Hand-over after the visit to the motor maker

They make components for machine builders and want a new AC servo motor with a holding brake and an absolute encoder, for small axes, some of them vertical. They plan 100,000 a year and will pay for tooling. The works cost should stay under 75 euros.

Rating: 400 W from their own 200 V three-phase drives, which can weaken the field. 1.27 N m continuous at 3,000 r/min, 4.46 N m peak, 6,500 r/min at most. Loads reach 15 kg cm², and the drive tunes up to thirty times the rotor's inertia.

Mounting is fixed by existing machines: 60 mm square flange, pilot 50 h7 x 3, four M4 on a 70 mm circle, driven from the motor's side. Plain shaft 14 h6, 30 long. Some users add a 28 mm oil seal, so leave a seat 4.5 deep. The shaft takes 245 N radial at mid-extension and 98 N axial, for 20,000 h at rated speed.

Behind the mounting face there are 140 mm. The lead outlets may rise 50 mm above the axis, all on one side. Mass 1.8 kg at most.

The brake holds 1.6 N m when power fails, and must release on 24 V less a tenth. It never stops a moving load.

The encoder gives 23 bits a turn and keeps counting turns while the machine is off, on a battery in their extension cable. Their cables are 6.8 mm (power and brake) and 5 mm (encoder), as short leads with plugs; each must stand a 50 N pull.

IP65, apart from the shaft exit and the lead ends. Continuous duty at 40 °C, bolted to an aluminium plate of about 300 x 300 x 12.

They wind, pot, mould plastics, machine, grind and press in house, and have gear cutting and a paint line. Nearby suppliers cast, forge, extrude, sinter, coil springs, plate, mould rubber and build circuit boards.

**Design reasoning**

**What the axis asks**

At 3,000 r/min, 1.27 N m x 314 rad/s is 400 W, so the shaft can be driven directly, with no gearing. The harder cases are the 4.46 N m peak, heat at 40 °C, and a shaft load 15 mm ahead of the mounting face. Three units must share 140 mm: motor, brake and encoder.

**Torque within a 60 mm square**

The stator is 56 mm across, which leaves 2 mm of frame at the flats. With a 37.5 mm bore and a 35 mm stack, rated torque needs a shear of 1.27 / (2π x 0.01875² x 0.035) = 16 kPa in the air gap, and the peak 58 kPa. That calls for neodymium. Ferrite has about a third of the remanence, so the stack would grow to some 105 mm and the motor to about 195 mm.

Twelve slots and ten poles give sixty cogging steps a turn, 6° each. The magnets stand in two rows staggered by 3°, half a step. Each magnet pulls outward with 0.0028 kg x 681² x 0.0167 m = 22 N at top speed. Adhesive holds it, and 0.15 mm glass tape binds it. The gap from tape to bore is 0.4 mm.

**Getting the copper in**

A one-piece core wound by needle loses a lane about 2 mm wide in a slot that averages 7.4 mm, more than a quarter. There is none to spare: 1.9 A in 0.44 mm wire is already 12.5 A/mm². So the core is twelve segments of 0.35 mm sheet, each wound in the open with 64 turns, then closed round a mandrel and laser-welded. Stamped segments also waste less steel than rings, which helps the cost.

PET film 0.25 mm thick lines each slot, and its flap folds over the coil. Moulded insulators cover the ends. A ring-shaped board joins four coils in series per phase, in star. Heat-conducting epoxy then fills the frame and carries the heat out.

I expect 1.4 N m at 2.1 A and 4.5 N m at 10.4 A crest, both to be tested.

**One casting from flange to seam**

An extruded body with a separate front flange would add a sealed joint, screws and a second centring fit between pilot and stator. At 100,000 a year a die-cast A380 frame with its flange is the cheaper way, turned where it locates. Its corners are relieved behind the mounting holes; a 7 mm M4 cap head clears the body by about 1 mm and the blend at the flange by 0.4 mm (0.2 mm if off centre in its hole), without a washer.

The stator is shrunk in with 0.08 mm interference. Warming by 74 °C takes off 56 x 9e-6 x 74 = 0.04 mm, so about half of the nominal interference is left, or 0.01 mm in the widest H7 bore. A spring pin clocks it; if it alone held the 4.46 N m peak, it would bear 4.46 / 0.028 = 159 N, against 790 N in shear.

**A shaft that stays put for the encoder**

A 14 mm shaft leads to a 6202 in front; a 6001 sits behind, 89.3 mm away. The radial load gives 245 x 114.5 / 89.3 = 314 N in front and 69 N behind. A wave washer pushes the front outer ring rearward with about 60 N. The rear bearing is fixed, so it takes 98 + 60 = 158 N along the axis. A retainer holds it and bears on the ring, which stands 0.2 mm out of its seat.

The rear bearing's equivalent load is about 0.29 kN. Against a 5.1 kN rating that gives some 30,000 h at 3,000 r/min; the front one lasts longer. Bending in the C45 shaft peaks at about 19 MPa, in the undercut by the front bearing. Trebled for the notch, that is 57 MPa, against a fatigue strength of some 250.

Brass rings at both ends of the rotor core take the balancing cuts. They add about 0.07 kg cm² and bring the inertia to an estimated 0.58. Without them it would only just reach the 0.5 that a 15 kg cm² load needs.

**A brake that holds without power**

Six springs press an armature on a friction disc, and the disc on an end plate. Each gives about 26 N, so 158 N x 2 faces x 0.0185 m x 0.28 = 1.6 N m, and 2.3 N m at the lining's normal friction of 0.4.

To lift the armature over its 0.12 mm gap takes about 130 ampere-turns across the air gaps. The 1,130-turn coil gives about 290 when hot and on 21.6 V, enough for about twice the gap. A single friction face would need twice the spring force, hence some 370 ampere-turns at that wider gap, so this reserve would be lost.

The yoke is cold-forged with its coil groove; armature and plate are stamped and ground. Three turned spacers set the gap. The brake is built and tested as a unit, then screwed into the die-cast rear bracket. The disc slides on a square hub, keyed to the shaft.

**Reading 23 bits behind a brake**

Twenty-three bits is 0.15 arc-seconds a step. A simple magnetic sensor falls well short of that, and sits near a brake coil. I use a glass disc and a reflective optical sensor, 1.8 mm apart. The bracket's wall and the sealed bearing keep lining dust away, and a moulded holder rings the disc. The aluminium hub lets the disc be centred on the turning shaft before its adhesive cures. A small ring magnet on the hub serves for counting turns on the battery. Two magnetic latches on the board read it, a quarter turn apart, since one alone could not tell forward from back, and a low-power counter behind them keeps the sum. At 8.6 mm from the axis the magnet gives about 1.2 T x 92 mm³ x 2 / (4π x 8.6³ mm³) = 28 mT, and the latches switch at 3.

**Two leads on one side**

The power receptacle is screwed to the frame, with its tails soldered to the ring board and buried in resin. The brake pair runs to a keyed plug outside a collar of resin, which keeps the wires off the turning hub. The earth contact ends under an M3 screw on the frame. The encoder harness has a loop, so that its plug is mated while the cover stands off.

Hood, cover and encoder plug are moulded in PBT-GF30 V0, cheaper than castings and needing no paint. A crimp ring on each lead takes the pull. An O-ring seals the seam; foam gaskets, a second O-ring and a moulded rubber seal close the cover and the outlets.

**Building and opening it**

1. Wind and weld the stator, shrink the frame over it, solder the receptacle and pot.
2. Build the rotor. Slide the braked bracket over its hub with the brake lifted, so that hub and disc meet in plain view, then fit rear bearing and retainer.
3. Guide the rotor into the frame, mate the brake plug while the seam is 20 mm open, and tighten four M3 tie screws.
4. Fit encoder, cover and outlets.

Either lead comes off with its outlet's screws. Reaching the brake means taking off the encoder cover, which hides the tie screws, and opening the seam, and removing the encoder hub loses the stored zero.

**Check against the brief**

- 400 W, 1.27 N m: to be tested. I expect about 107 °C in the winding on the stated plate, under the film's 130 °C.
- 4.46 N m peak: to be tested; the estimate of 4.5 leaves almost no margin. If it falls short, the stack must grow, with 15.5 mm of length free.
- 6,500 r/min: to be tested. The motor then generates about 260 V between lines, so it depends on field weakening. If the drive trips there, some 370 V crest reaches its bus; the buyer must say whether it stands that.
- Load inertia: 15 / 0.58 = 26 times, of thirty; met on the estimate, to be tested.
- Flange 60 mm, pilot 50 h7 x 3, four 4.5 mm holes on 70 mm, shaft 14 h6 x 30: met. Seal seat: drawn 28 x 4.5 mm, but its bore must still be given H8.
- Shaft loads: met, 57 of 250 MPa. 20,000 h: the rear bearing's fatigue life is near 30,000 h, but the grease's life in a frame at over 90 °C is to be tested, and the bearings' order must name a high-temperature grease.
- Length: met, 124.5 of 140 mm. Outlet height: met, 43.6 of 50 mm; the encoder lead itself arches to about 50 mm, and must be bent lower if the buyer's limit binds it too, which is to be asked. One side: met.
- Mass: met, 1.6 of 1.8 kg.
- Brake torque: met by calculation down to a friction of 0.28, or 0.31 with springs a tenth weak; the lining has 0.4. Release on 21.6 V: to be tested.
- 23 bits: met by the chosen detector; accuracy to be tested. Turn counting: to be tested on the battery, with the motor off. The latches get nine times the field they need, and sample 1,000 times a second, against 433 quarter turns at 6,500 r/min.
- Encoder data to the drive: not met yet. The board's 3.3 V regulator and RS-485 driver are not drawn; before release it must gain both, to send angle and turn count down the lead.
- Leads of 6.8 and 5 mm with plugs: met.
- IP65 and 50 N lead pull: to be tested.
- 75 euros: not costed; parts and labour must be summed before tooling is ordered. The one-piece casting, stamped segments and moulded covers serve it.

Still to be agreed with the buyer: the winding has no temperature sensor, so the drive's overload curve must guard it, or a sensor be added, and a smaller plate needs derating. Hub and armature play let a held shaft move about 1.1°, which a vertical axis will show; if that is too much, the hub needs a closer fit. The brake is for holding only.

design.py (build123d, millimetres) builds the pieces and their assembly, and ends with product, the parts list, where each made piece names the folder of its shop programs. Its other words: bodies: what moves as one, the first standing still; joins: how the copies of a body hold; joints: a tree, each at 0 in the pose drawn; after: joints that move first; flexible: thin and springy; stops: copies that meet at the end of a range; springs: their two ends; cables: drawn only; order: each copy with the way it comes from, and how far; show: about six seconds of the product at work; stands: false if it is held, hung or bolted down; mounted: what a wall, door or bench holds; set: formed after fitting; in_place: wound, tied or threaded where it sits; yearly: how many are made in a year; spec: the ratings, loads, sizes and flows of such a product; drives: what moves each axis; tools: tool points with their payload; tolerances: datums, sizes and fits that matter, by piece. Part 1 of 3:

FILE: design.py
"""AC servo motor, 400 W, 60 mm flange, with a holding brake and an absolute encoder.

Round pieces are built along their own z, which becomes the motor's axis (x); their y points up.
The outlets on top are built upright. Stations (..._X) count from the mounting face to the rear.
"""
import math

from build123d import *


# Mounting face: 60 mm servo flange, pilot 50 h7, four M4 on a circle of 70, shaft 14 h6
SQUARE = 60
AXIS_Z = SQUARE / 2
FLANGE_T, FLANGE_CORNER, FLANGE_EDGE, FLANGE_BLEND = 6.5, 4, 0.4, 0.7
PILOT_D, PILOT_H = 50, 3
MOUNT_CIRCLE, MOUNT_HOLE = 70, 4.5
FACE_GROOVE_IN, FACE_GROOVE_OUT, FACE_GROOVE_DEEP, FACE_GROOVE_SLOPE = 18, 23.5, 1.3, 0.7
SEAL_SEAT_D, SEAL_SEAT_X, SHAFT_HOLE_D = 28, 1.5, 18
OUTPUT_D, OUTPUT_L = 14, 30
CENTRE_CONE_D, CENTRE_DRILL_D, CENTRE_DEEP = 3.2, 1.6, 3.5
LEAD_IN, EDGE_BREAK = 0.5, 0.3

# Body
RELIEF, RELIEF_HOLLOW, RELIEF_EDGE = 20, 5, 2  # corner reliefs, behind the mounting holes
SEAM_X, REAR_X, END_X = 67.5, 100.8, 124.5
TIE_POINTS = [(-26.7, 16.8), (16.8, 26.7), (26.7, -16.8), (-16.8, -26.7)]
TIE_WAYS, TIE_SEAT_D, TIE_SEAT_DEEP, TIE_L = (135, 45, -45, -135), 7, 4, 35
TIE_CHANNEL_W = 3.4
LABEL_T = 0.1
SIDE_LABEL, SIDE_LABEL_X, SIDE_LABEL_UP = (33, 14), 36.8, 1
COVER_LABEL, COVER_LABEL_UP = (20, 6), 20

# Threads: pitch, tap drill, clearance hole
THREAD = {2: (0.4, 1.6, 2.4), 2.5: (0.45, 2.05, 2.9), 3: (0.5, 2.5, 3.4)}
TIE_TAP, HOOD_TAP, COVER_TAP, RETAINER_TAP, HOLDER_TAP, SHAFT_TAP, YOKE_TAP = 6.8, 3.3, 5.2, 5.4, 5, 6.5, 9

# Bearings 6202 and 6001: bore, outside, width, outside of the inner ring
FRONT_BEARING, REAR_BEARING = (15, 35, 11, 21.4), (12, 28, 8, 17.1)
BEARING_GRIP = 0.005  # the middle of k5, on the shaft's two seats
WAVE_OD, WAVE_ID, WAVE_T, WAVE_HIGH = 34.6, 29, 0.4, 1.7  # as fitted; it is 3.8 high when free, and presses with 60 N
WAVE_X = 3
FRONT_BEARING_X = WAVE_X + WAVE_HIGH
COLLAR_X = FRONT_BEARING_X + FRONT_BEARING[2]
REAR_BEARING_X = 95.5
RETAINER_X = REAR_BEARING_X + REAR_BEARING[2]
BEARING_NIP = 0.2  # the rear bearing stands so far out of its seat, and the retainer clamps it
RECESS_X = RETAINER_X - BEARING_NIP

# Inside of the frame
STATOR_D, SHRINK = 56, 0.08
FRONT_BOSS_D, FRONT_BOSS_X, FRONT_WALL_X = 41, COLLAR_X, 3.5
POCKET_D, CORE_DRAFT = 54.3, 0.7
RIBS, RIB_T, RIB_X, RIB_DRAFT = 6, 3, 11, 3
LEAD_SLOT, LEAD_SLOT_X = (17, 4), 62
STATOR_PIN, STATOR_PIN_X = (1.5, 4, 0.3), 55  # spring pin that clocks the stator: across, long, wall

# Stator: twelve like segments of bonded sheet, 64 turns of 0.44 mm wire on each, 2.8 ohm a phase, potted in the frame;
# with hot magnets 1.4 N m at 2.1 A and 4.5 N m at 10.4 A crest
SLOTS, POLES = 12, 10
SHEET, STACK, STACK_X = 0.35, 35, COLLAR_X + 5
LAYERS = round(STACK / SHEET)
STACK_MIDDLE, STACK_END = STACK_X + STACK / 2, STACK_X + STACK
BORE_D, BOND = 37.5, 0.02
TOOTH_W, YOKE_Y, SHOE_Y, SHOE_TIP, SLOT_MOUTH = 4.6, 24.8, 19.9, 0.8, 2.2
TONGUE_R, TONGUE_AT, WELD_NOTCH = 0.5, 26.7, 0.3
BACK_GROOVE_W, BACK_GROOVE_Y = 1.6, 27.3
PEG_D, PEG_L, PEG_Y = 1.2, 1.5, 25.8
LINER_T, LINER_L, LINER_SHOE_LEG, LINER_FLAP, LINER_PLAY = 0.25, STACK + 2.6, 2.7, 5.8, 0.03  # the film laps over both insulators
INSULATOR_H, INSULATOR_BED, INSULATOR_BED_R, INSULATOR_R, INSULATOR_BORE = 4.8, 1.7, 0.7, 26.8, 37.7
INSULATOR_INNER_W, INSULATOR_OUTER_W = 6.6, 12.6
COIL_Y, COIL_GAP, COIL_ENDS, WIRE_D, WRAP_H = 19.2, 0.3, (2.8, 3.6), 0.44, 0.7  # the turns lie in close layers along the tooth
PIN_D, PIN_L, PIN_HOLE, PIN_DEEP = 0.6, 4.5, 0.65, 2.4
PIN_POINTS = [(-3, 25.6), (3, 25.6)]
RING_BOARD_OD, RING_BOARD_ID, RING_BOARD_T, BOARD_PIN_HOLE = 54, 38.4, 1, 0.8
RING_BOARD_X = STACK_END + INSULATOR_H + WRAP_H
TERMINAL_POINTS, TERMINAL_PAD = [(-6, 24), (-0.5, 24), (1.8, 24)], (1, 2.2)
POTTING_X = 63.5
GUARD_T, GUARD_GAP, GUARD_DRAFT = 1.2, 0.5, 3  # a collar of the resin, up to the brake's plate, keeps the brake wires off the rotor

# Rotor: two staggered rows of ten magnets, air gap 0.4
CORE_BORE, CORE_FLAT, NIB_H, PRESS = 17, 15.4, 0.6, 0.03
ROTOR_SHEET = 0.5
PACK_LAYERS = round(STACK / 2 / ROTOR_SHEET)
CORE_PIN, CORE_PIN_R = (3, 24, 0.6), 12  # spring pins through both packs: across, long, wall
MAGNET_W, MAGNET_T, MAGNET_EDGE, MAGNET_L = 8.8, 2.8, 1.6, STACK / 2
STAGGER, TAPE_T = 3, 0.15
RING_D, BALANCE_RING_T, INERTIA_RING_T = 36, 2, 3.5
COLLAR_D, HUB_SEAT_D, HUB_PRESS, NECK_D, STUB_D, STUB_PLAY, STUB_X = 19.5, 15, 0.025, 14.5, 8, 0.01, 109
UNDERCUT_W, UNDERCUT_DEEP = 1.1, 0.2
KEY_B, KEY_L, KEY_IN_SHAFT, KEY_IN_HUB = 5, 10, 3, 2.3  # DIN 6885 A

# Brake, a unit that is built and tested by itself: six springs of 26 N on two faces of 18.5 mean radius hold 1.6 N m down to a friction of 0.28;
# with the coil hot, 21.6 V lifts the armature over twice its gap
BRAKE_D, BRAKE_FLOOR_X, BRAKE_GAP = 50, 94, 0.12
YOKE_L, YOKE_BORE, GROOVE_IN, GROOVE_OUT, GROOVE_DEEP, GROOVE_R = 18.5, 16, 14.3, 20.4, 15.6, 0.5
YOKE_RIM_D, YOKE_SEAT_L = 49.6, 9
ARMATURE_T, DISC_T, PLATE_T = 2.8, 3, 1.8
YOKE_X = BRAKE_FLOOR_X - YOKE_L
ARMATURE_X = YOKE_X - BRAKE_GAP - ARMATURE_T
DISC_X = ARMATURE_X - DISC_T
PLATE_X = DISC_X - PLATE_T
DISC_D, DISC_FACE_BORE, DISC_RELIEF, DISC_BOSS_D, DISC_BOSS_H, DISC_LEAD_IN, PLATE_BORE = 40, 34, 0.3, 30.5, 2, 0.7, 32.5
BRAKE_SCREW_R, BRAKE_SCREW_ANGLES, BRAKE_SCREW_L, BRAKE_SCREW_HOLE, BRAKE_HEAD_NOTCH = 22.7, (30, 150, 270), 25, 2.7, 5.2  # they hold the unit in the bracket
PLATE_SCREW_ANGLES, PLATE_SCREW_L = (90, 210, 330), 16  # they hold it together, and start while the springs are free
BRAKE_DOWEL, BRAKE_DOWEL_ANGLE, BRAKE_DOWEL_IN = (2, 6), 240, 3.5
SPACER_D, SPACER_L, SPACER_PLAY = 4.4, DISC_T + ARMATURE_T + BRAKE_GAP, 0.12
SPRINGS, SPRING_R, SPRING_POCKET, SPRING_DEEP = 6, 11.15, 4.2, 12
SPRING_OD, SPRING_WIRE, SPRING_COILS, SPRING_FREE = 4, 0.7, 10, 16
SPRING_FITTED = SPRING_DEEP + BRAKE_GAP
BOBBIN_L, BOBBIN_WALL, BOBBIN_PLAY, BOBBIN_SUNK = 15.2, 0.9, 0.1, 0.3
BRAKE_SOCKET_ANGLE, BRAKE_SOCKET_R, BRAKE_SOCKET, BRAKE_PLUG, BRAKE_PLUG_IN = 300, 23, (3.8, 5.4, 11.5), (2.8, 4.2, 5), 2.7
WIRE_SLOT_W, WIRE_SLOT_DEEP, SOCKET_NOTCH = 5.5, 5.5, 6.4
HUB_D, HUB_L, HUB_SQUARE, HUB_SQUARE_L, HUB_GAP, SPLINE_PLAY = 25, 11, 20, 5, 1, 0.05
HUB_X = ARMATURE_X - HUB_GAP - HUB_L

# Rear bracket, which houses the brake
BRACKET_L = REAR_X - SEAM_X
BRACKET_DRAFT, FLAT_STOCK = 0.8, 0.7
SPIGOT_L, SPIGOT_PLAY, BRACKET_BORE, BRACKET_BORE_DRAFT = 3.5, 0.03, 52.2, 1.3
ORING_CORD, ORING_GROOVE_W, ORING_GROOVE_DEEP, ORING_LAND = 1, 1.5, 0.75, 1
REGISTER_L, REGISTER_PLAY, SHOULDER_HOLE = 1.5, 0.05, 24
REAR_BOSS_D, RECESS_D, RECESS_DEEP = 40, 38.2, 1.2
WALL_POCKETS, WALL_POCKET_R, WALL_POCKET_W, WALL_POCKET_DEEP = ((48, 84), (176, 33), (331, 33)), 21.5, 4.4, 3.3
LOBE_CORE_POINTS, LOBE_CORE_D, LOBE_CORE_DEEP = [(-25.4, -15), (-15, 25.4), (25.4, 15), (15, -25.4)], 4, 12

# Encoder: a reflective sensor reads the disc over a gap of 1.8 +-0.5
RETAINER_SCREW_R, RETAINER_ANGLES = 16.5, (90, 205, 335)
RETAINER_T, RETAINER_BORE, RETAINER_HOLE = 1.2, 24.6, 2.7
HOLDER_SCREW_R, HOLDER_ANGLES, BOARD_PEG_ANGLES = 16.7, (35, 145, 270), (0, 180)  # uneven, so that holder and board go on one way only
HOLDER_H, HOLDER_FLOOR_Z, HOLDER_WALL, HOLDER_RING_ID, HOLDER_BORE, POST_D = 12.7, 3.5, 1.3, 28.4, 16, 4.7
BOARD_PEG_D, BOARD_PEG_HOLE, PEG_POST_D = 1.5, 1.6, 3.4
CODE_DISC_D, CODE_DISC_BORE, CODE_DISC_T, CODE_DISC_Z, CODE_DISC_PLAY = 27, 10, 0.8, 9, 0.15
TRACK_R, TRACK_W, CODE_MARKS, CODE_WORD = 11.2, 1.2, 64, 0x0218A392CD3D5DBF  # no run of six marks comes twice in the word
ENCODER_HUB_FOOT, ENCODER_HUB_FLANGE, ENCODER_HUB_BORE_L, ENCODER_HUB_WEB, ENCODER_HUB_POCKET = 15, 17, 6, 2, 5.8
TURN_MAGNET, TURN_MAGNET_Z = (12, 8, 1.5), 10
ENCODER_BOARD_D, BOARD_T, ENCODER_BOARD_HOLE = 38, 1.2, 2.2
ENCODER_BOARD_X = RECESS_X + HOLDER_H
DETECTOR = (4, 4, 0.9)
TURN_SENSOR, TURN_SENSOR_R, TURN_SENSOR_ANGLES = (2.9, 2.4, 1.1), 8.6, (135, 225)  # a quarter turn apart, to tell the direction; they sense along the radius
TURN_COUNTER, TURN_COUNTER_POINT = (4, 4, 0.9), (-9.5, 0)  # on the board's rear, beside the harness
HEADER, HEADER_Y, BOARD_PLUG, BOARD_PLUG_IN, HEADER_PITCH = (12, 4.05, 4.25), -10.3, (10, 5.7, 3.2), 3.3, 1.25  # JST GH, 7-way

# Encoder cover
GASKET_T, GASKET_GAP = 1.5, 1  # closed-cell foam, free and squeezed
COVER_X = REAR_X + GASKET_GAP
COVER_L = END_X - COVER_X
COVER_PLATE_T, COVER_INSET, COVER_WALL, COVER_EDGE, DRAFT = 1.6, 0.8, 1.9, 0.8, 1
BARREL_D, TOWER_W, TOWER_TOP = 44, 35.4, 26.5
RAIL_IN, RAIL_BOTTOM, RAIL_CORE = 12.9, 19.5, (8, 1.6)  # rails that take the socket's screws
COVER_SCREW_R, COVER_SCREW_ANGLES, COVER_PAD_D, COVER_PAD_H, COVER_FOOT_D = 25.6, (20, 160, 225, 315), 7, 1, 4.6

# Encoder outlet; x counts from its middle
OUTLET_X = 114
BASE_L, BASE_TOP_W, BASE_H, BASE_WING_L, BASE_W, BASE_LIP = 20.6, 29.8, 4.5, 17.6, 34.8, 1.2
BASE_SCREW_SPAN = (13.2, 30.2)
BASE_SCREW_POINTS = [(i * BASE_SCREW_SPAN[0] / 2, j * BASE_SCREW_SPAN[1] / 2) for i in (-1, 1) for j in (-1, 1)]
SCREW_POCKET, TAPPING_D, TAPPING_L, TAPPING_PILOT, PILOT_DEEP = 4.6, 2.2, 6.5, 1.8, 5.9
SOCKET_GASKET, WINDOW = (18, 23), (11.6, 6)  # the harness's plug passes through the window
WELL_X, WELL_D, INSERT_SEAT_D, INSERT_SEAT_DEEP, INSERT_HOLE_D = 1.5, 9.2, 7.2, 2, 5.6
INSERT_FLAT, INSERT_KEY_D, INSERT_KEY_H, INSERT_PLAY = 0.7, 6, 2, 0.1  # one flat clocks each insert and keys the pair
WELL_RING, WELL_GROOVE_W, WELL_GROOVE_DEEP = (9, 1.5), 1.9, 1.15  # O-ring
PLUG_L, PLUG_W, PLUG_FRONT_H, PLUG_REAR_H, PLUG_CHAMFER = 20, 25, 4.6, 10.4, (2.5, 2)
SLOPE, CAP_T, CAP_L, TONGUE_W, CHEEK_L, CHEEK_R, SEAM = 32, 3, 15, 18, 5.4, 2, 0.2
PLUG_SCREW_POINTS, PLUG_SCREW_SEAT, CAP_PAD_D = [(-1.5, -8), (-1.5, 8)], 7.5, 6
PLUG_HOLE_RADII, CAP_WINDOW_X, CAP_WINDOW = (1.25, 1.15), -2.1, (7.8, 5.4)
ENCODER_LEAD_D, ENCODER_LEAD_X = 5, -1.2
ENCODER_RING_D, RING_POCKET, RING_POCKET_X, RING_POCKET_Z = 7, 7.3, -0.7, 2.9  # the lead's crimp ring lies under the cap

# Power outlet; x counts from its middle
HOOD_L, HOOD_W, HOOD_TOP_W, HOOD_H, HOOD_SIDE_H, HOOD_WALL = 20, 30, 24.4, 10.7, 6.5, 1.6
HOOD_X, HOOD_TOP_L, HOOD_EDGE = SEAM_X - HOOD_L / 2, 14, 0.4
SEAL_T, SEAL_GAP, HOOD_FOOT_D = 1.1, 0.85, 3.5  # the seal, free and squeezed, and the feet that set this
HOOD_GATE_X, HOOD_GATE_DEEP = -3, 0.2
HOOD_SCREW_POINTS = [(x, y) for x in (-3.8, 7.7) for y in (-12.9, 12.9)]
HOOD_SCREW_SEAT, HOOD_ROOM_W, HOOD_BAY = 6.5, 19.4, (4.4, 26.8)
COLLAR_R, COLLAR_FOOT, COLLAR_L, POWER_LEAD_D, POWER_LEAD_UP = 5.3, 14.6, 2.3, 6.8, 4.4
GROMMET, GROMMET_BORE, GROMMET_SQUEEZE, HOOD_RIB_T = (3, 11), 6.3, 0.15, 1.2
LEAD_RING_D, LEAD_RING_L = 8.2, 2
POWER_INSERT, POWER_INSERT_H, POWER_NOSE_L, POWER_EAR_Y, POWER_EAR_D, POWER_EAR_T = (6, 17.8), 3.2, 2.5, 11.2, 4, 1.5
POWER_TAIL, BRAKE_LEG, BRAKE_LEG_Y = (0.4, 0.8), (1.3, 2.8, 7.5), 5.6  # the phases' solder tails, and the leg that sheathes the brake pair
EARTH_POINT, EARTH_BOSS_D, EARTH_BOSS_H, TAG_T = (55.8, 6.5), 6, 2.4, 0.6
LOCK_WASHER = (3.6, 5.6, 1)  # DIN 7980, M3
LEAD_PLUG_L, POWER_PLUG, ENCODER_PLUG = 24, (14, 10), (14, 14)
POWER_PLUG_AT, ENCODER_PLUG_AT = (95, 52), (118, 72)

ON_FLOOR = (Align.CENTER, Align.CENTER, Align.MIN)
FLIP = Rot(0, 180, 0)


def tan(degrees):
    return math.tan(math.radians(degrees))


def polar(radius, degrees):
    return radius * math.cos(math.radians(degrees)), radius * math.sin(math.radians(degrees))


def circle_of(radius, angles):
    return [polar(radius, angle) for angle in angles]


def outline(points, plane=Plane.XZ):
    """A closed polygon; on XZ its points are (radius, z), ready to revolve."""
    with BuildSketch(plane) as sketch:
        with BuildLine():
            Polyline(*points, close=True)
        make_face()
    return sketch.sketch


def ring_profile(bore, outside, length, edge=EDGE_BREAK):
    """Half section of a ring with its four edges broken."""
    a, b = bore / 2, outside / 2
    return [(a + edge, 0), (b - edge, 0), (b, edge), (b, length - edge), (b - edge, length), (a + edge, length), (a, length - edge), (a, edge)]


def drilled_depth(size, thread):
    """The tap drill runs one and a half pitches past the thread."""
    return thread + 1.5 * THREAD[size][0]


def tapped_hole(size, thread):
    """Half section of a blind tapped hole whose mouth is at z = 0."""
    core, floor = THREAD[size][1] / 2, drilled_depth(size, thread)
    return [(0, 0), (size / 2, 0), (size / 2, -thread), (core, -thread), (core, -floor), (0, -floor - core * tan(20))]


def solid_of(points):
    with BuildPart() as body:
        revolve(outline(points), Axis.Z)
    return body.part


def body_outline(z, inset=0, flats=0):
    """The body's cross section: a square with relieved corners, inset all round, with stock on its flats."""
    across, arm = SQUARE + 2 * (flats - inset), 2 * (RELIEF - inset)
    with BuildSketch(Plane.XY.offset(z)) as section:
        Rectangle(across, arm)
        Rectangle(arm, across)
        fillet([v for v in section.vertices() if max(abs(v.X), abs(v.Y)) > RELIEF + 1], RELIEF_EDGE - inset)
        fillet([v for v in section.vertices() if abs(abs(v.X) - abs(v.Y)) < 0.01], RELIEF_HOLLOW + inset)
    return section.sketch


# ---------------------------------------------------------------- housing

MOUNT_POINTS = circle_of(MOUNT_CIRCLE / 2, (45, 135, 225, 315))
ON_TOP = Plane((0, SQUARE / 2, 0), x_dir=(0, 0, 1), z_dir=(0, 1, 0))  # the frame's top face: along, across
FRAME_TOP_POINTS = [(HOOD_X + x, y) for x, y in HOOD_SCREW_POINTS]
HOOD_BAY_X = sum(x for x, y in HOOD_SCREW_POINTS) / 4
POWER_EAR_POINTS = [(HOOD_X + HOOD_BAY_X, y) for y in (-POWER_EAR_Y, POWER_EAR_Y)]
PILOT_PROFILE = [(PILOT_D / 2 - EDGE_BREAK, -PILOT_H), (PILOT_D / 2, EDGE_BREAK - PILOT_H), (PILOT_D / 2, 0)]
SEAL_SEAT_PROFILE = [(SEAL_SEAT_D / 2 + LEAD_IN, -PILOT_H), (SEAL_SEAT_D / 2, LEAD_IN - PILOT_H), (SEAL_SEAT_D / 2, SEAL_SEAT_X), (SHAFT_HOLE_D / 2, SEAL_SEAT_X), (SHAFT_HOLE_D / 2, WAVE_X)]
FRONT_SEAT_PROFILE = [(FRONT_BEARING[1] / 2 + LEAD_IN, FRONT_BOSS_X), (FRONT_BEARING[1] / 2, FRONT_BOSS_X - LEAD_IN), (FRONT_BEARING[1] / 2, WAVE_X)]
STATOR_SEAT_PROFILE = [(STATOR_D / 2 + 0.4, SEAM_X), (STATOR_D / 2, SEAM_X - 0.7), (STATOR_D / 2, STACK_X), (POCKET_D / 2, STACK_X)]
FACE_GROOVE_PROFILE = [(FACE_GROOVE_IN, -PILOT_H), (FACE_GROOVE_IN + FACE_GROOVE_SLOPE, FACE_GROOVE_DEEP - PILOT_H),
                       (FACE_GROOVE_OUT - FACE_GROOVE_SLOPE, FACE_GROOVE_DEEP - PILOT_H), (FACE_GROOVE_OUT, -PILOT_H)]
ROOM_OUT, ROOM_IN = POCKET_D / 2 - (STACK_X - FRONT_WALL_X) * tan(CORE_DRAFT), FRONT_BOSS_D / 2 + (FRONT_BOSS_X - FRONT_WALL_X) * tan(RIB_DRAFT)
FRONT_ROOM_PROFILE = [(ROOM_OUT, FRONT_WALL_X + 1), (ROOM_OUT - 1, FRONT_WALL_X), (ROOM_IN + 1, FRONT_WALL_X), (ROOM_IN, FRONT_WALL_X + 1),
                      (FRONT_BOSS_D / 2, FRONT_BOSS_X - (FRONT_BOSS_D - BORE_D) / 2), (BORE_D / 2, FRONT_BOSS_X)]


def front_ribs():
    """They tie the bearing boss to the wall"""
    with BuildPart() as ribs:
        with BuildSketch(Plane.XY.offset(FRONT_WALL_X)):
            with PolarLocations((FRONT_BOSS_D + POCKET_D) / 4, RIBS):
                Rectangle((POCKET_D - FRONT_BOSS_D) / 2 + 2, RIB_T)
        extrude(amount=RIB_X - FRONT_WALL_X, taper=RIB_DRAFT)
    return ribs.part


def flange_blends():
    """The rounds between the flange's back and the four corner reliefs."""
    with BuildPart() as blends:
        with BuildSketch(Plane.XY.offset(FLANGE_T - 1)):
            Rectangle(SQUARE + 4, SQUARE + 4)
        extrude(amount=1)
        extrude(body_outline(FLANGE_T), amount=2 * FLANGE_BLEND)
        fillet([edge for edge in blends.edges().group_by(Axis.Z)[2] if max(abs(edge.center().X), abs(edge.center().Y)) < SQUARE / 2 + 1], FLANGE_BLEND)
        Box(SQUARE - 0.1, SQUARE - 0.1, SQUARE, mode=Mode.INTERSECT)
        Cylinder(STATOR_D / 2, SQUARE, mode=Mode.SUBTRACT)
    return blends.part


def earth_boss(height=EARTH_BOSS_H):
    with BuildPart() as boss:
        with Locations(ON_TOP.location * Pos(*EARTH_POINT)):
            Cone(EARTH_BOSS_D / 2, EARTH_BOSS_D / 2 - height * tan(RIB_DRAFT), height, align=ON_FLOOR)
    return boss.part


def make_frame():
    with BuildPart() as frame:
        with BuildSketch():
            RectangleRounded(SQUARE, SQUARE, FLANGE_CORNER)
        extrude(amount=FLANGE_T)
        chamfer(frame.faces().sort_by(Axis.Z)[0].edges(), FLANGE_EDGE)
        extrude(body_outline(FLANGE_T), amount=SEAM_X - FLANGE_T)
        add([flange_blends(), earth_boss()])
        revolve(outline([(0, -PILOT_H), *PILOT_PROFILE, (0, 0)]), Axis.Z)
        revolve(outline(FACE_GROOVE_PROFILE), Axis.Z, mode=Mode.SUBTRACT)
        # stator seat, the cored room for the end turns, and the bearing boss
        revolve(outline([(0, SEAM_X), *STATOR_SEAT_PROFILE, *FRONT_ROOM_PROFILE, *FRONT_SEAT_PROFILE, (0, WAVE_X)]), Axis.Z, mode=Mode.SUBTRACT)
        add(front_ribs())
        revolve(outline([(0, -PILOT_H), *SEAL_SEAT_PROFILE, (0, WAVE_X)]), Axis.Z, mode=Mode.SUBTRACT)
        with Locations(*MOUNT_POINTS):
            Cylinder(MOUNT_HOLE / 2, FLANGE_T, align=ON_FLOOR, mode=Mode.SUBTRACT)
            Cone(MOUNT_HOLE / 2 + EDGE_BREAK, MOUNT_HOLE / 2, EDGE_BREAK, align=ON_FLOOR, mode=Mode.SUBTRACT)
        with Locations(*[(x, y, SEAM_X) for x, y in TIE_POINTS]):
            add(solid_of(tapped_hole(3, TIE_TAP)), mode=Mode.SUBTRACT)
        # under the power hood: its four screws, the receptacle's two and its slot, the earth screw, and the stator's pin
        with Locations(ON_TOP):
            with Locations(*FRAME_TOP_POINTS):
                add(solid_of(tapped_hole(2, HOOD_TAP)), mode=Mode.SUBTRACT)
            for points, size in ((POWER_EAR_POINTS, 2), ([EARTH_POINT], 3), ([(STATOR_PIN_X, 0)], STATOR_PIN[0])):
                with Locations(*points):
                    Cylinder(size / 2, 12, mode=Mode.SUBTRACT)
        with BuildSketch(ON_TOP):
            with Locations((LEAD_SLOT_X, 0)):
                SlotOverall(*LEAD_SLOT, rotation=90)
        extrude(amount=-5, mode=Mode.SUBTRACT)
    return frame.part


BRACKET_FLOOR = BRAKE_FLOOR_X - SEAM_X
BRACKET_RECESS = RECESS_X - SEAM_X
BRACKET_TOP = BRACKET_RECESS + RECESS_DEEP
SPIGOT_R = (STATOR_D - SPIGOT_PLAY) / 2
REGISTER_R = BRAKE_D / 2
BRACKET_BORE_END = BRACKET_BORE / 2 - (SPIGOT_L + BRACKET_FLOOR - REGISTER_L) * tan(BRACKET_BORE_DRAFT)
SPIGOT_PROFILE = [(SPIGOT_R - EDGE_BREAK, -SPIGOT_L), (SPIGOT_R, LEAD_IN - SPIGOT_L), (SPIGOT_R, 0)]
REGISTER_PROFILE = [(REGISTER_R + EDGE_BREAK, BRACKET_FLOOR - REGISTER_L), (REGISTER_R, BRACKET_FLOOR - REGISTER_L + EDGE_BREAK), (REGISTER_R, BRACKET_FLOOR), (SHOULDER_HOLE / 2, BRACKET_FLOOR)]
REAR_SEAT_PROFILE = [(RECESS_D / 2, BRACKET_TOP), (RECESS_D / 2, BRACKET_RECESS), (REAR_BEARING[1] / 2 + EDGE_BREAK, BRACKET_RECESS), (REAR_BEARING[1] / 2, BRACKET_RECESS - EDGE_BREAK),
                     (REAR_BEARING[1] / 2, REAR_BEARING_X - SEAM_X), (SHOULDER_HOLE / 2, REAR_BEARING_X - SEAM_X), (SHOULDER_HOLE / 2, BRACKET_FLOOR)]
REAR_BOSS_PROFILE = [(REAR_BOSS_D / 2 - EDGE_BREAK, BRACKET_TOP), (REAR_BOSS_D / 2, BRACKET_TOP - EDGE_BREAK), (REAR_BOSS_D / 2, BRACKET_L)]
BRAKE_SCREW_POINTS = circle_of(BRAKE_SCREW_R, BRAKE_SCREW_ANGLES)
COVER_SCREW_POINTS = circle_of(COVER_SCREW_R, COVER_SCREW_ANGLES)
BRAKE_DOWEL_POINT = polar(BRAKE_SCREW_R, BRAKE_DOWEL_ANGLE)
RETAINER_POINTS = circle_of(RETAINER_SCREW_R, RETAINER_ANGLES)
HOLDER_POINTS = circle_of(HOLDER_SCREW_R, HOLDER_ANGLES)


def bracket_skin(front=0, rear=BRACKET_L):
    """The rear bracket's outside as it is cast, before its four flats are milled."""
    with BuildPart() as skin:
        loft([body_outline(z, z * tan(BRACKET_DRAFT), FLAT_STOCK) for z in (front, rear)], ruled=True)
    return skin.part


def wall_pockets():
    """The cored pockets between the screw bosses of the bracket's end wall."""
    with BuildPart() as pockets:
        for start, span in WALL_POCKETS:
            with BuildSketch(Plane.XY.offset(BRACKET_FLOOR - 1)):
                with BuildLine(mode=Mode.PRIVATE):
                    middle = CenterArc((0, 0), WALL_POCKET_R, start, span)
                SlotArc(middle, WALL_POCKET_W)
            extrude(amount=WALL_POCKET_DEEP + 1, dir=(0, 0, 1), taper=6)
        fillet(pockets.edges().group_by(Axis.Z)[-1], 0.8)
    return pockets.part


def lobe_cores():
    """Cored holes in the four lobes that carry no tie screw; the gasket covers them."""
    with BuildPart() as cores:
        with Locations(*[(x, y, BRACKET_L - LOBE_CORE_DEEP) for x, y in LOBE_CORE_POINTS]):
            Cone(LOBE_CORE_D / 2 - (LOBE_CORE_DEEP + 1) * tan(2), LOBE_CORE_D / 2, LOBE_CORE_DEEP + 1, align=ON_FLOOR)
    return cores.part


def tie_notches(z, width=TIE_SEAT_D):
    """Four corners are notched for the tie screws' heads."""
    with BuildSketch(Plane.XY.offset(z)) as notches:
        for (x, y), way in zip(TIE_POINTS, TIE_WAYS):
            with Locations(Pos(x, y) * Rot(0, 0, way) * Pos(3, 0)):
                SlotCenterToCenter(6, width)
    return notches.sketch


def tie_channels():
    """The tie screws lie in cast channels, which are open to the corner reliefs and widen toward the seam."""
    seat = BRACKET_L - TIE_SEAT_DEEP
    with BuildPart() as channels:
        with BuildSketch(Plane.XY.offset(seat + 0.5)):
            for (x, y), way in zip(TIE_POINTS, TIE_WAYS):
                with Locations(Pos(x, y) * Rot(0, 0, way - 45) * Pos(2, 0)):
                    SlotCenterToCenter(4, TIE_CHANNEL_W)
        extrude(amount=-seat - 2, taper=-BRACKET_DRAFT)
    return channels.part


def make_rear_bracket():
    with BuildPart() as bracket:
        add(bracket_skin())
        Box(SQUARE, SQUARE, BRACKET_L, align=ON_FLOOR, mode=Mode.INTERSECT)
        revolve(outline([(0, -SPIGOT_L), *SPIGOT_PROFILE, (0, 0)]), Axis.Z)
        revolve(outline([(0, BRACKET_TOP), *REAR_BOSS_PROFILE, (0, BRACKET_L)]), Axis.Z)
        with BuildSketch(Plane.XY.offset(-ORING_LAND)):
            Circle(STATOR_D / 2)
            Circle(STATOR_D / 2 - ORING_GROOVE_DEEP, mode=Mode.SUBTRACT)
        extrude(amount=-ORING_GROOVE_W, mode=Mode.SUBTRACT)
        revolve(outline([(0, -SPIGOT_L), (BRACKET_BORE / 2, -SPIGOT_L), (BRACKET_BORE_END, BRACKET_FLOOR - REGISTER_L), *REGISTER_PROFILE[:-1],
                         *REAR_SEAT_PROFILE[::-1], (0, BRACKET_TOP)]), Axis.Z, mode=Mode.SUBTRACT)
        add(wall_pockets(), mode=Mode.SUBTRACT)
        add(lobe_cores(), mode=Mode.SUBTRACT)
        extrude(tie_notches(BRACKET_L), amount=-TIE_SEAT_DEEP, mode=Mode.SUBTRACT)
        add(tie_channels(), mode=Mode.SUBTRACT)
        for points, size in ((BRAKE_SCREW_POINTS, 2.5), ([BRAKE_DOWEL_POINT], BRAKE_DOWEL[0] + 0.2)):
            with Locations(*[(x, y, BRACKET_FLOOR) for x, y in points]):
                Cylinder(size / 2, BRACKET_L - BRACKET_FLOOR, align=ON_FLOOR, mode=Mode.SUBTRACT)
        for points, face, size, thread in ((COVER_SCREW_POINTS, BRACKET_L, 2.5, COVER_TAP), (RETAINER_POINTS, BRACKET_RECESS, 2.5, RETAINER_TAP), (HOLDER_POINTS, BRACKET_RECESS, 2, HOLDER_TAP)):
            with Locations(*[(x, y, face) for x, y in points]):
                add(solid_of(tapped_hole(size, thread)), mode=Mode.SUBTRACT)
    return bracket.part


def make_bearing_retainer():
    with BuildPart() as retainer:
        with BuildSketch():
            Circle(RECESS_D / 2 - 0.1)
            Circle(RETAINER_BORE / 2, mode=Mode.SUBTRACT)
            with Locations(*RETAINER_POINTS):
                Circle(RETAINER_HOLE / 2, mode=Mode.SUBTRACT)
            for angle in HOLDER_ANGLES:  # notches for the encoder holder's feet
                with Locations(polar(HOLDER_SCREW_R + 2, angle)):
                    SlotCenterToCenter(4, POST_D + 0.4, rotation=angle, mode=Mode.SUBTRACT)
        extrude(amount=RETAINER_T)
    return retainer.part


# ---------------------------------------------------------------- stator

HALF_PITCH = 180 / SLOTS
TIP_ANGLE = 90 - HALF_PITCH + math.degrees(SLOT_MOUTH / BORE_D)
SHOE_BACK = polar(BORE_D / 2 + SHOE_TIP, TIP_ANGLE)
SHOE_ANGLE = math.degrees(math.atan2(SHOE_Y - SHOE_BACK[1], SHOE_BACK[0] - TOOTH_W / 2))
PIN_X = STACK_END + INSULATOR_H - PIN_DEEP


def make_stator_lamination():
    tip, heel, rim = polar(BORE_D / 2, TIP_ANGLE), (YOKE_Y * tan(HALF_PITCH), YOKE_Y), polar((STATOR_D + SHRINK) / 2, 90 - HALF_PITCH)
    with BuildPart() as lamination:
        with BuildSketch() as flat:
            with BuildLine():
                side = Polyline(tip, SHOE_BACK, (TOOTH_W / 2, SHOE_Y), (TOOTH_W / 2, YOKE_Y), heel, rim)
                mirror(side, Plane.YZ)
                ThreePointArc(tip, (0, BORE_D / 2), (-tip[0], tip[1]))
                ThreePointArc(rim, (0, (STATOR_D + SHRINK) / 2), (-rim[0], rim[1]))
            make_face()
            fillet([v for v in flat.vertices() if v.Y < YOKE_Y - 1 or abs(v.X) < TOOTH_W], SHOE_TIP / 3)
            chamfer([v for v in flat.vertices() if abs(abs(v.X) - rim[0]) < 0.01], WELD_NOTCH)  # the ring's seams are welded below its rim
            with Locations((0, BACK_GROOVE_Y)):  # the winder grips the segment here, and the frame's pin clocks the ring
                RectangleRounded(BACK_GROOVE_W, 2, 0.2, align=(Align.CENTER, Align.MIN), mode=Mode.SUBTRACT)
            with Locations(polar(TONGUE_AT, 90 - HALF_PITCH)):
                Circle(TONGUE_R)
            with Locations(polar(TONGUE_AT, 90 + HALF_PITCH)):
                Circle(TONGUE_R + BOND, mode=Mode.SUBTRACT)
            with Locations((0, PEG_Y)):
                Circle(PEG_D / 2 + 0.05, mode=Mode.SUBTRACT)
        extrude(amount=SHEET)
    return lamination.part


def liner_path():
    """The film's outer face: along the shoe, up the tooth, along the whole yoke, and back down the middle of the slot."""
    root, fold = Vector(TOOTH_W / 2, SHOE_Y), Vector(YOKE_Y * tan(HALF_PITCH) - LINER_PLAY, YOKE_Y)
    return [root + Vector(polar(LINER_SHOE_LEG, -SHOE_ANGLE)), root, Vector(TOOTH_W / 2, YOKE_Y), fold, fold - Vector(polar(LINER_FLAP, 90 - HALF_PITCH))]


def make_slot_liner(folded=True):
    """It wraps one side of a coil all round, and so parts it from the iron and from the next phase. The flap stands open for winding."""
    shoe, root, corner, fold, flap = liner_path()
    path = [shoe, root, corner, fold, flap] if folded else [shoe, root, corner, fold + Vector(LINER_FLAP - 2.5 * LINER_T, 0)]
    with BuildPart() as liner:
        with BuildSketch():
            with BuildLine():
                FilletPolyline(*path, radius=2 * LINER_T)
                offset(amount=LINER_T, side=Side.RIGHT)
            make_face()
        extrude(amount=LINER_L / 2, both=True)
    return liner.part


def make_insulator():
    """Its sides continue those of the tooth, so that the slot liners lie on both."""
    wing = INSULATOR_INNER_W / 2
    half = [(wing, BORE_D / 2 - 1), (wing, SHOE_Y - (wing - TOOTH_W / 2) * tan(SHOE_ANGLE)), (TOOTH_W / 2, SHOE_Y)]
    with BuildPart() as insulator:
        with BuildSketch():
            add(outline([*half, *[(-x, y) for x, y in half[::-1]]], Plane.XY))
            Circle(INSULATOR_BORE / 2, mode=Mode.SUBTRACT)
        extrude(amount=INSULATOR_H, taper=DRAFT / 2)
        with BuildSketch():
            with Locations((0, YOKE_Y)):
                Rectangle(INSULATOR_OUTER_W, 4, align=(Align.CENTER, Align.MIN))
            Circle(INSULATOR_R, mode=Mode.INTERSECT)
        extrude(amount=INSULATOR_H, taper=DRAFT / 2)
        with BuildSketch(Plane.XZ.offset(0.5 - SHOE_Y)) as bed:  # the rounded bed that the wire is wound over
            Rectangle(TOOTH_W, INSULATOR_BED, align=(Align.CENTER, Align.MIN))
            fillet(bed.vertices().group_by(Axis.Y)[-1], INSULATOR_BED_R)
        extrude(amount=SHOE_Y - YOKE_Y - 1)
        with Locations((0, PEG_Y, -PEG_L)):
            Cone(PEG_D / 2 - 0.05, PEG_D / 2, PEG_L, align=ON_FLOOR)
        with Locations(*[(x, y, INSULATOR_H) for x, y in PIN_POINTS]):
            Cylinder(PIN_HOLE / 2, 2 * PIN_DEEP, mode=Mode.SUBTRACT)
    return insulator.part


def make_coil(solid=False):
    """Centred on the stack; both ends of the wire are wrapped round the pins. As a solid, it is the room that the coil takes."""
    last, top = YOKE_Y - LINER_T, STACK / 2 + INSULATOR_H
    root = Vector(TOOTH_W / 2 + LINER_T, SHOE_Y + LINER_T * tan(45 - SHOE_ANGLE / 2))
    shoe = [tuple(point)[:2] for point in (root, root + Vector(polar(LINER_SHOE_LEG, -SHOE_ANGLE)))]
    with BuildPart() as coil:
        for y, end in zip((COIL_Y, last), COIL_ENDS):
            half = y * tan(HALF_PITCH) - COIL_GAP
            with BuildSketch(Plane.XZ.offset(-y)):
                RectangleRounded(2 * half, STACK + 2 * (INSULATOR_BED + end), end + 1)
        loft()
        extrude(outline([*shoe, *[(-x, y) for x, y in shoe[::-1]]], Plane.XY), amount=STACK, both=True, mode=Mode.SUBTRACT)
        for x, y in PIN_POINTS:
            with Locations(Location((x, last - 1, top + WIRE_D / 2 + 0.05), (-90, 0, 0))):
                Cylinder(WIRE_D / 2, y - last + 1, align=ON_FLOOR)
            with Locations((x, y, top)):
                Cylinder(PIN_D / 2 + WIRE_D, WRAP_H, align=ON_FLOOR)
        if not solid:
            with BuildSketch(Plane.XZ):
                RectangleRounded(TOOTH_W + 2 * LINER_T, STACK + 2 * INSULATOR_BED, 2 * LINER_T)
            extrude(amount=-last, mode=Mode.SUBTRACT)
            with Locations(Pos(), FLIP):
                add(make_slot_liner(), mode=Mode.SUBTRACT)
            with Locations(*[(x, y, top) for x, y in PIN_POINTS]):
                Cylinder(PIN_D / 2, WRAP_H, align=ON_FLOOR, mode=Mode.SUBTRACT)
    return coil.part


def make_pin():
    with BuildPart() as pin:
        Cylinder(PIN_D / 2, PIN_L, align=ON_FLOOR)
    return pin.part


def make_connection_board():
    with BuildPart() as board:
        with BuildSketch():
            Circle(RING_BOARD_OD / 2)
            Circle(RING_BOARD_ID / 2, mode=Mode.SUBTRACT)
            with PolarLocations(0, SLOTS):
                with Locations(*PIN_POINTS):
                    Circle(BOARD_PIN_HOLE / 2, mode=Mode.SUBTRACT)
        extrude(amount=RING_BOARD_T)
    return board.part


def make_potting():
    """Resin, poured round a mandrel in the bore, whose head moulds the collar: it buries all that is live and leads the coils' heat to the frame.

    What it fills between the turns is left out
    """
    root_r, rim_x = BORE_D / 2 + GUARD_T, PLATE_X - GUARD_GAP
    guard = [(BORE_D / 2, rim_x), (root_r - (rim_x - POTTING_X) * tan(GUARD_DRAFT), rim_x), (root_r, POTTING_X)]
    shoe, root, corner, fold, flap = liner_path()
    mouth = shoe + Vector(polar(0.2, -SHOE_ANGLE))
    slots = [tuple(Vector(side * x, y).rotate(Axis.Z, 360 / SLOTS * k))[:2] for k in range(SLOTS) for side, (x, y, z) in ((1, mouth), (1, root), (-1, root), (-1, mouth))]
    with BuildPart() as segment:
        with Locations((0, 0, STACK_MIDDLE)):
            add(make_coil(solid=True))
        with Locations(Pos(0, 0, STACK_END), Pos(0, 0, STACK_X) * FLIP):
            add(make_insulator())
        with Locations(*[(x, y, PIN_X) for x, y in PIN_POINTS]):
            Cylinder(PIN_HOLE / 2, PIN_L, align=ON_FLOOR)
    with BuildPart() as resin:
        revolve(outline([*guard, (STATOR_D / 2, POTTING_X), *STATOR_SEAT_PROFILE[2:], *FRONT_ROOM_PROFILE]), Axis.Z)
        add(front_ribs(), mode=Mode.SUBTRACT)
        with BuildSketch(Plane.XY.offset(STACK_X)):  # the core; the resin runs through its slots' mouths
            Circle(STATOR_D)
            with PolarLocations(BORE_D / 2, SLOTS, HALF_PITCH):
                Rectangle(2 * SHOE_TIP, SLOT_MOUTH - 0.1, mode=Mode.SUBTRACT)
        extrude(amount=STACK, mode=Mode.SUBTRACT)
        with BuildSketch(Plane.XY.offset(STACK_MIDDLE)):  # the lined slots
            RegularPolygon(YOKE_Y + BOND, SLOTS, major_radius=False, rotation=HALF_PITCH)
            Polygon(*slots, align=None, mode=Mode.SUBTRACT)
        extrude(amount=LINER_L / 2, both=True, mode=Mode.SUBTRACT)
        with PolarLocations(0, SLOTS):
            add(segment.part, mode=Mode.SUBTRACT)
        with Locations((0, 0, RING_BOARD_X)):
            add(tube(RING_BOARD_ID, RING_BOARD_OD, RING_BOARD_T), mode=Mode.SUBTRACT)
        with Locations(ON_TOP.location * Pos(POWER_INSERT_X, 0)):
            add(make_power_pin_insert(), mode=Mode.SUBTRACT)
    return resin.part


# ---------------------------------------------------------------- rotor

BALANCE_RING_X = STACK_X - BALANCE_RING_T
FRONT_SEAT_D, REAR_SEAT_D = FRONT_BEARING[0] + BEARING_GRIP, REAR_BEARING[0] + BEARING_GRIP
STUB_SEAT_D = STUB_D - STUB_PLAY
REAR_SEAT_END = RETAINER_X - 0.3  # short of the ring's face, so that the encoder hub clamps the ring
# the shaft from its tip to the rear: (radius, x)
SHAFT_FRONT_PROFILE = [(OUTPUT_D / 2 - LEAD_IN, -OUTPUT_L), (OUTPUT_D / 2, LEAD_IN - OUTPUT_L), (OUTPUT_D / 2, FRONT_BEARING_X - 1),
                       (FRONT_SEAT_D / 2, FRONT_BEARING_X - 0.2), (FRONT_SEAT_D / 2, COLLAR_X), (COLLAR_D / 2, COLLAR_X)]
SHAFT_REAR_PROFILE = [(COLLAR_D / 2, BALANCE_RING_X), ((CORE_BORE + PRESS) / 2, BALANCE_RING_X), ((CORE_BORE + PRESS) / 2, HUB_X - 0.6), (CORE_BORE / 2 - EDGE_BREAK, HUB_X),
                      ((HUB_SEAT_D + HUB_PRESS) / 2, HUB_X), ((HUB_SEAT_D + HUB_PRESS) / 2, HUB_X + HUB_L + 1), (NECK_D / 2, HUB_X + HUB_L + 2), (NECK_D / 2, REAR_BEARING_X),
                      (REAR_SEAT_D / 2, REAR_BEARING_X), (REAR_SEAT_D / 2, REAR_SEAT_END - LEAD_IN), (REAR_SEAT_D / 2 - EDGE_BREAK, REAR_SEAT_END),
                      (STUB_SEAT_D / 2, REAR_SEAT_END), (STUB_SEAT_D / 2, STUB_X - LEAD_IN), (STUB_D / 2 - LEAD_IN, STUB_X)]
UNDERCUTS = [(FRONT_BEARING[0], COLLAR_X - UNDERCUT_W), (REAR_BEARING[0], REAR_BEARING_X)]  # where the grinding wheel runs out
KEY_X = HUB_X + HUB_L / 2 + LEAD_IN
CORE_PIN_POINTS = circle_of(CORE_PIN_R, (STAGGER / 2, STAGGER / 2 + 180))


def make_shaft():
    cone = (CENTRE_CONE_D - CENTRE_DRILL_D) / 2 / tan(30)
    with BuildPart() as shaft:
        revolve(outline([(0, CENTRE_DEEP + CENTRE_DRILL_D / 2 * tan(31) - OUTPUT_L), (CENTRE_DRILL_D / 2, CENTRE_DEEP - OUTPUT_L), (CENTRE_DRILL_D / 2, cone - OUTPUT_L),
                         (CENTRE_CONE_D / 2, -OUTPUT_L), *SHAFT_FRONT_PROFILE, *SHAFT_REAR_PROFILE, (0, STUB_X)]), Axis.Z)
        for seat, start in UNDERCUTS:
            with BuildSketch(Plane.XY.offset(start)):
                Circle(seat / 2 + 0.5)
                Circle(seat / 2 - UNDERCUT_DEEP, mode=Mode.SUBTRACT)
            extrude(amount=UNDERCUT_W, mode=Mode.SUBTRACT)
        with BuildSketch(Plane.YZ.offset(HUB_SEAT_D / 2 - KEY_IN_SHAFT)):
            with Locations((0, KEY_X)):
                SlotOverall(KEY_L, KEY_B, rotation=90)
        extrude(amount=KEY_B, mode=Mode.SUBTRACT)
        with Locations((0, 0, STUB_X)):
            add(solid_of(tapped_hole(3, SHAFT_TAP)), mode=Mode.SUBTRACT)
    return shaft.part


def rotor_outline():
    """Ten flats for the magnets, with a nib between each two."""
    half, top = MAGNET_W / 2 + 0.05, CORE_FLAT + NIB_H
    corners = [Vector(top, -half), Vector(CORE_FLAT, -half), Vector(CORE_FLAT, half), Vector(top, half)]
    return [tuple(corner.rotate(Axis.Z, 360 / POLES * pole))[:2] for pole in range(POLES) for corner in corners]


def make_rotor_lamination():
    """Its pin holes lie half the stagger off a pole, so that a pack which is turned over stands the whole stagger on."""
    with BuildPart() as lamination:
        extrude(outline(rotor_outline(), Plane.XY), amount=ROTOR_SHEET)
        Cylinder(CORE_BORE / 2, ROTOR_SHEET, align=ON_FLOOR, mode=Mode.SUBTRACT)
        with Locations(*CORE_PIN_POINTS):
            Cylinder(CORE_PIN[0] / 2, ROTOR_SHEET, align=ON_FLOOR, mode=Mode.SUBTRACT)
    return lamination.part


def make_magnet():
    half = MAGNET_W / 2
    with BuildPart() as magnet:
        with BuildSketch():
            with BuildLine():
                Polyline((MAGNET_EDGE, half), (0, half), (0, -half), (MAGNET_EDGE, -half))
                ThreePointArc((MAGNET_EDGE, -half), (MAGNET_T, 0), (MAGNET_EDGE, half))
            make_face()
        extrude(amount=MAGNET_L)
    return magnet.part


def tube(bore, outside, length):
    with BuildPart() as piece:
        Cylinder(outside / 2, length, align=ON_FLOOR)
        Cylinder(bore / 2, length, align=ON_FLOOR, mode=Mode.SUBTRACT)
    return piece.part


def make_magnet_binding():
    return tube(2 * (CORE_FLAT + MAGNET_T), 2 * (CORE_FLAT + MAGNET_T + TAPE_T), STACK)


def make_balance_ring():
    return tube(CORE_BORE, RING_D, BALANCE_RING_T)


def make_inertia_ring():
    return solid_of(ring_profile(CORE_BORE, RING_D, INERTIA_RING_T))


# ---------------------------------------------------------------- brake

SPRING_POINTS = circle_of(SPRING_R, range(0, 360, 360 // SPRINGS))
PLATE_SCREW_POINTS = circle_of(BRAKE_SCREW_R, PLATE_SCREW_ANGLES)
BRAKE_SOCKET_X = YOKE_X + WIRE_SLOT_DEEP - BRAKE_SOCKET[2]
BRAKE_PLUG_X = BRAKE_SOCKET_X + BRAKE_PLUG_IN - BRAKE_PLUG[2]

def brake_notches():
    """Armature and plate are notched for the heads of the mounting screws and for the coil's socket."""
    with BuildSketch() as notches:
        for angle in BRAKE_SCREW_ANGLES:
            with Locations(polar(BRAKE_SCREW_R + 2, angle)):
                SlotCenterToCenter(4, BRAKE_HEAD_NOTCH, rotation=angle)
        with Locations(polar(GROOVE_OUT + 4, BRAKE_SOCKET_ANGLE)):
            RectangleRounded(8, SOCKET_NOTCH, 1.2, rotation=BRAKE_SOCKET_ANGLE)
    return notches.sketch


def coil_groove(mouth=0):
    with BuildPart() as groove:
        with Locations((0, 0, mouth)):
            add(tube(2 * GROOVE_IN, 2 * GROOVE_OUT, GROOVE_DEEP - mouth))
        fillet(groove.edges().group_by(Axis.Z)[-1], GROOVE_R)
    return groove.part


def make_brake_yoke():
    with BuildPart() as yoke:
        revolve(outline(ring_profile(YOKE_BORE, YOKE_RIM_D, YOKE_L)), Axis.Z)
        with Locations((0, 0, YOKE_L - YOKE_SEAT_L)):  # its seat in the bracket's register
            add(solid_of(ring_profile(2 * GROOVE_OUT, BRAKE_D - REGISTER_PLAY, YOKE_SEAT_L)))
        add(coil_groove(), mode=Mode.SUBTRACT)
        with Locations(Rot(0, 0, BRAKE_SOCKET_ANGLE) * Pos(GROOVE_OUT + 3, 0)):
            Box(8, WIRE_SLOT_W, WIRE_SLOT_DEEP, align=ON_FLOOR, mode=Mode.SUBTRACT)
        with Locations(*SPRING_POINTS):
            Cylinder(SPRING_POCKET / 2, SPRING_DEEP, align=ON_FLOOR, mode=Mode.SUBTRACT)
        with Locations(*BRAKE_SCREW_POINTS):
            Cylinder(BRAKE_SCREW_HOLE / 2, YOKE_L, align=ON_FLOOR, mode=Mode.SUBTRACT)
        with Locations(*[Pos(x, y) * FLIP for x, y in PLATE_SCREW_POINTS]):
            add(solid_of(tapped_hole(2.5, YOKE_TAP)), mode=Mode.SUBTRACT)
        with Locations((*BRAKE_DOWEL_POINT, YOKE_L)):
            Cylinder(BRAKE_DOWEL[0] / 2, 2 * (BRAKE_DOWEL_IN + 0.5), mode=Mode.SUBTRACT)
    return yoke.part


BOBBIN_IN, BOBBIN_OUT = GROOVE_IN + BOBBIN_PLAY, GROOVE_OUT - BOBBIN_PLAY
BOBBIN_DRUM = BOBBIN_IN + BOBBIN_WALL + 0.1


def make_brake_bobbin():
    """The bore and the flanges' inner faces are drafted from the middle and from the drum. Its gate, at +y, comes to lie in the yoke's slot."""
    wide, lean = BOBBIN_IN + BOBBIN_L / 2 * tan(DRAFT), (BOBBIN_OUT - BOBBIN_DRUM) * tan(DRAFT)
    near = [(wide, 0), (BOBBIN_OUT, 0), (BOBBIN_OUT, BOBBIN_WALL - lean), (BOBBIN_DRUM, BOBBIN_WALL)]
    return solid_of([(BOBBIN_IN, BOBBIN_L / 2), *near, *[(r, BOBBIN_L - z) for r, z in near[::-1]]])


def make_brake_coil():
    return tube(2 * BOBBIN_DRUM, 2 * BOBBIN_OUT - 0.2, BOBBIN_L - 2 * BOBBIN_WALL)


def make_brake_spring():
    return tube(SPRING_OD - 2 * SPRING_WIRE, SPRING_OD, SPRING_FITTED)


def make_brake_spacer():
    return solid_of(ring_profile(BRAKE_SCREW_HOLE, SPACER_D, SPACER_L, 0.1))


def make_brake_armature():
    with BuildPart() as armature:
        with BuildSketch():
            Circle(BRAKE_D / 2)
            Circle(YOKE_BORE / 2, mode=Mode.SUBTRACT)
            for angle in PLATE_SCREW_ANGLES:  # it slides on the spacers, which take its torque
                with Locations(polar(BRAKE_SCREW_R + 2, angle)):
                    SlotCenterToCenter(4, SPACER_D + SPACER_PLAY, rotation=angle, mode=Mode.SUBTRACT)
            add(brake_notches(), mode=Mode.SUBTRACT)
        extrude(amount=ARMATURE_T)
    return armature.part


def make_brake_plate():
    with BuildPart() as plate:
        with BuildSketch():
            Circle(BRAKE_D / 2)
            Circle(PLATE_BORE / 2, mode=Mode.SUBTRACT)
            with Locations(*PLATE_SCREW_POINTS):
                Circle(BRAKE_SCREW_HOLE / 2, mode=Mode.SUBTRACT)
            add(brake_notches(), mode=Mode.SUBTRACT)
        extrude(amount=PLATE_T)
    return plate.part


def disc_square(z, wider=0):
    side = HUB_SQUARE + 2 * (SPLINE_PLAY + wider)
    with BuildSketch(Plane.XY.offset(z)) as square:
        RectangleRounded(side, side, 2.4 + wider, rotation=45)
    return square.sketch


def make_friction_disc(stock=0):
    """Only its rim rubs; the boss lengthens the square and leads the hub in. With stock on both faces, it is the blank as pressed."""
    rim, face, boss, top = DISC_D / 2, DISC_FACE_BORE / 2, DISC_BOSS_D / 2, DISC_T + stock
    with BuildPart() as disc:
        revolve(outline([(0, -DISC_BOSS_H), (boss - 0.1, -DISC_BOSS_H), (boss, DISC_RELIEF), (face - DISC_RELIEF, DISC_RELIEF), (face + stock, -stock),
                         (rim - (top + stock) * tan(DRAFT), -stock), (rim, top), (face + stock, top), (face - DISC_RELIEF, DISC_T - DISC_RELIEF), (0, DISC_T - DISC_RELIEF)]), Axis.Z)
        loft([disc_square(-DISC_BOSS_H, DISC_LEAD_IN), disc_square(DISC_LEAD_IN - DISC_BOSS_H, 0.03), disc_square(DISC_T - DISC_RELIEF)], ruled=True, mode=Mode.SUBTRACT)
    return disc.part


def make_brake_hub():
    with BuildPart() as hub:
        revolve(outline(ring_profile(HUB_SEAT_D, HUB_D, HUB_L, LEAD_IN)), Axis.Z)
        with BuildPart(mode=Mode.INTERSECT) as square:
            Box(HUB_SQUARE, HUB_SQUARE, HUB_L, rotation=(0, 0, 45), align=ON_FLOOR)
            chamfer(square.edges().group_by(Axis.Z)[-1], LEAD_IN)
            Cylinder(HUB_D, HUB_L - HUB_SQUARE_L, align=ON_FLOOR)
        Box(HUB_SEAT_D / 2 + KEY_IN_HUB, KEY_B, HUB_L, align=(Align.MIN, Align.CENTER, Align.MIN), mode=Mode.SUBTRACT)
    return hub.part


def make_brake_plug():
    """Two ways; one bevelled edge keys it. Its wires leave at z = 0."""
    with BuildPart() as plug:
        Box(*BRAKE_PLUG, align=ON_FLOOR)
        chamfer(plug.edges().filter_by(Axis.Z).sort_by(Axis((0, 0, 0), (1, 1, 0)))[-1], 0.9)
    return plug.part


def make_brake_socket():
    with BuildPart() as socket:
        Box(*BRAKE_SOCKET, align=ON_FLOOR)
        with Locations((0, 0, BRAKE_PLUG_X - BRAKE_SOCKET_X)):
            add(make_brake_plug(), mode=Mode.SUBTRACT)
    return socket.part


# ---------------------------------------------------------------- encoder

ENCODER_HUB_L = TURN_MAGNET_Z + TURN_MAGNET[2]
ENCODER_HUB_SEAT = ENCODER_HUB_BORE_L + ENCODER_HUB_WEB
ENCODER_HUB_TOP_PROFILE = [(TURN_MAGNET[1] / 2 - 0.1 - EDGE_BREAK, ENCODER_HUB_L), (TURN_MAGNET[1] / 2 - 0.1, ENCODER_HUB_L - EDGE_BREAK), (TURN_MAGNET[1] / 2 - 0.1, TURN_MAGNET_Z),
                           (CODE_DISC_BORE / 2 - CODE_DISC_PLAY, TURN_MAGNET_Z), (CODE_DISC_BORE / 2 - CODE_DISC_PLAY, CODE_DISC_Z), (ENCODER_HUB_FLANGE / 2, CODE_DISC_Z)]
ENCODER_HUB_FOOT_PROFILE = [(ENCODER_HUB_FOOT / 2 - EDGE_BREAK, 0), (ENCODER_HUB_FOOT / 2, EDGE_BREAK), (ENCODER_HUB_FOOT / 2, CODE_DISC_Z - 1), (ENCODER_HUB_FLANGE / 2, CODE_DISC_Z - 1)]
ENCODER_HUB_BORE_PROFILE = [(STUB_D / 2 + LEAD_IN, 0), (STUB_D / 2, LEAD_IN), (STUB_D / 2, ENCODER_HUB_BORE_L), (THREAD[3][2] / 2, ENCODER_HUB_BORE_L)]


def make_encoder_hub():
    return solid_of([*ENCODER_HUB_TOP_PROFILE, *ENCODER_HUB_FOOT_PROFILE[::-1], *ENCODER_HUB_BORE_PROFILE, (THREAD[3][2] / 2, ENCODER_HUB_SEAT),
                     (ENCODER_HUB_POCKET / 2, ENCODER_HUB_SEAT), (ENCODER_HUB_POCKET / 2, ENCODER_HUB_L)])
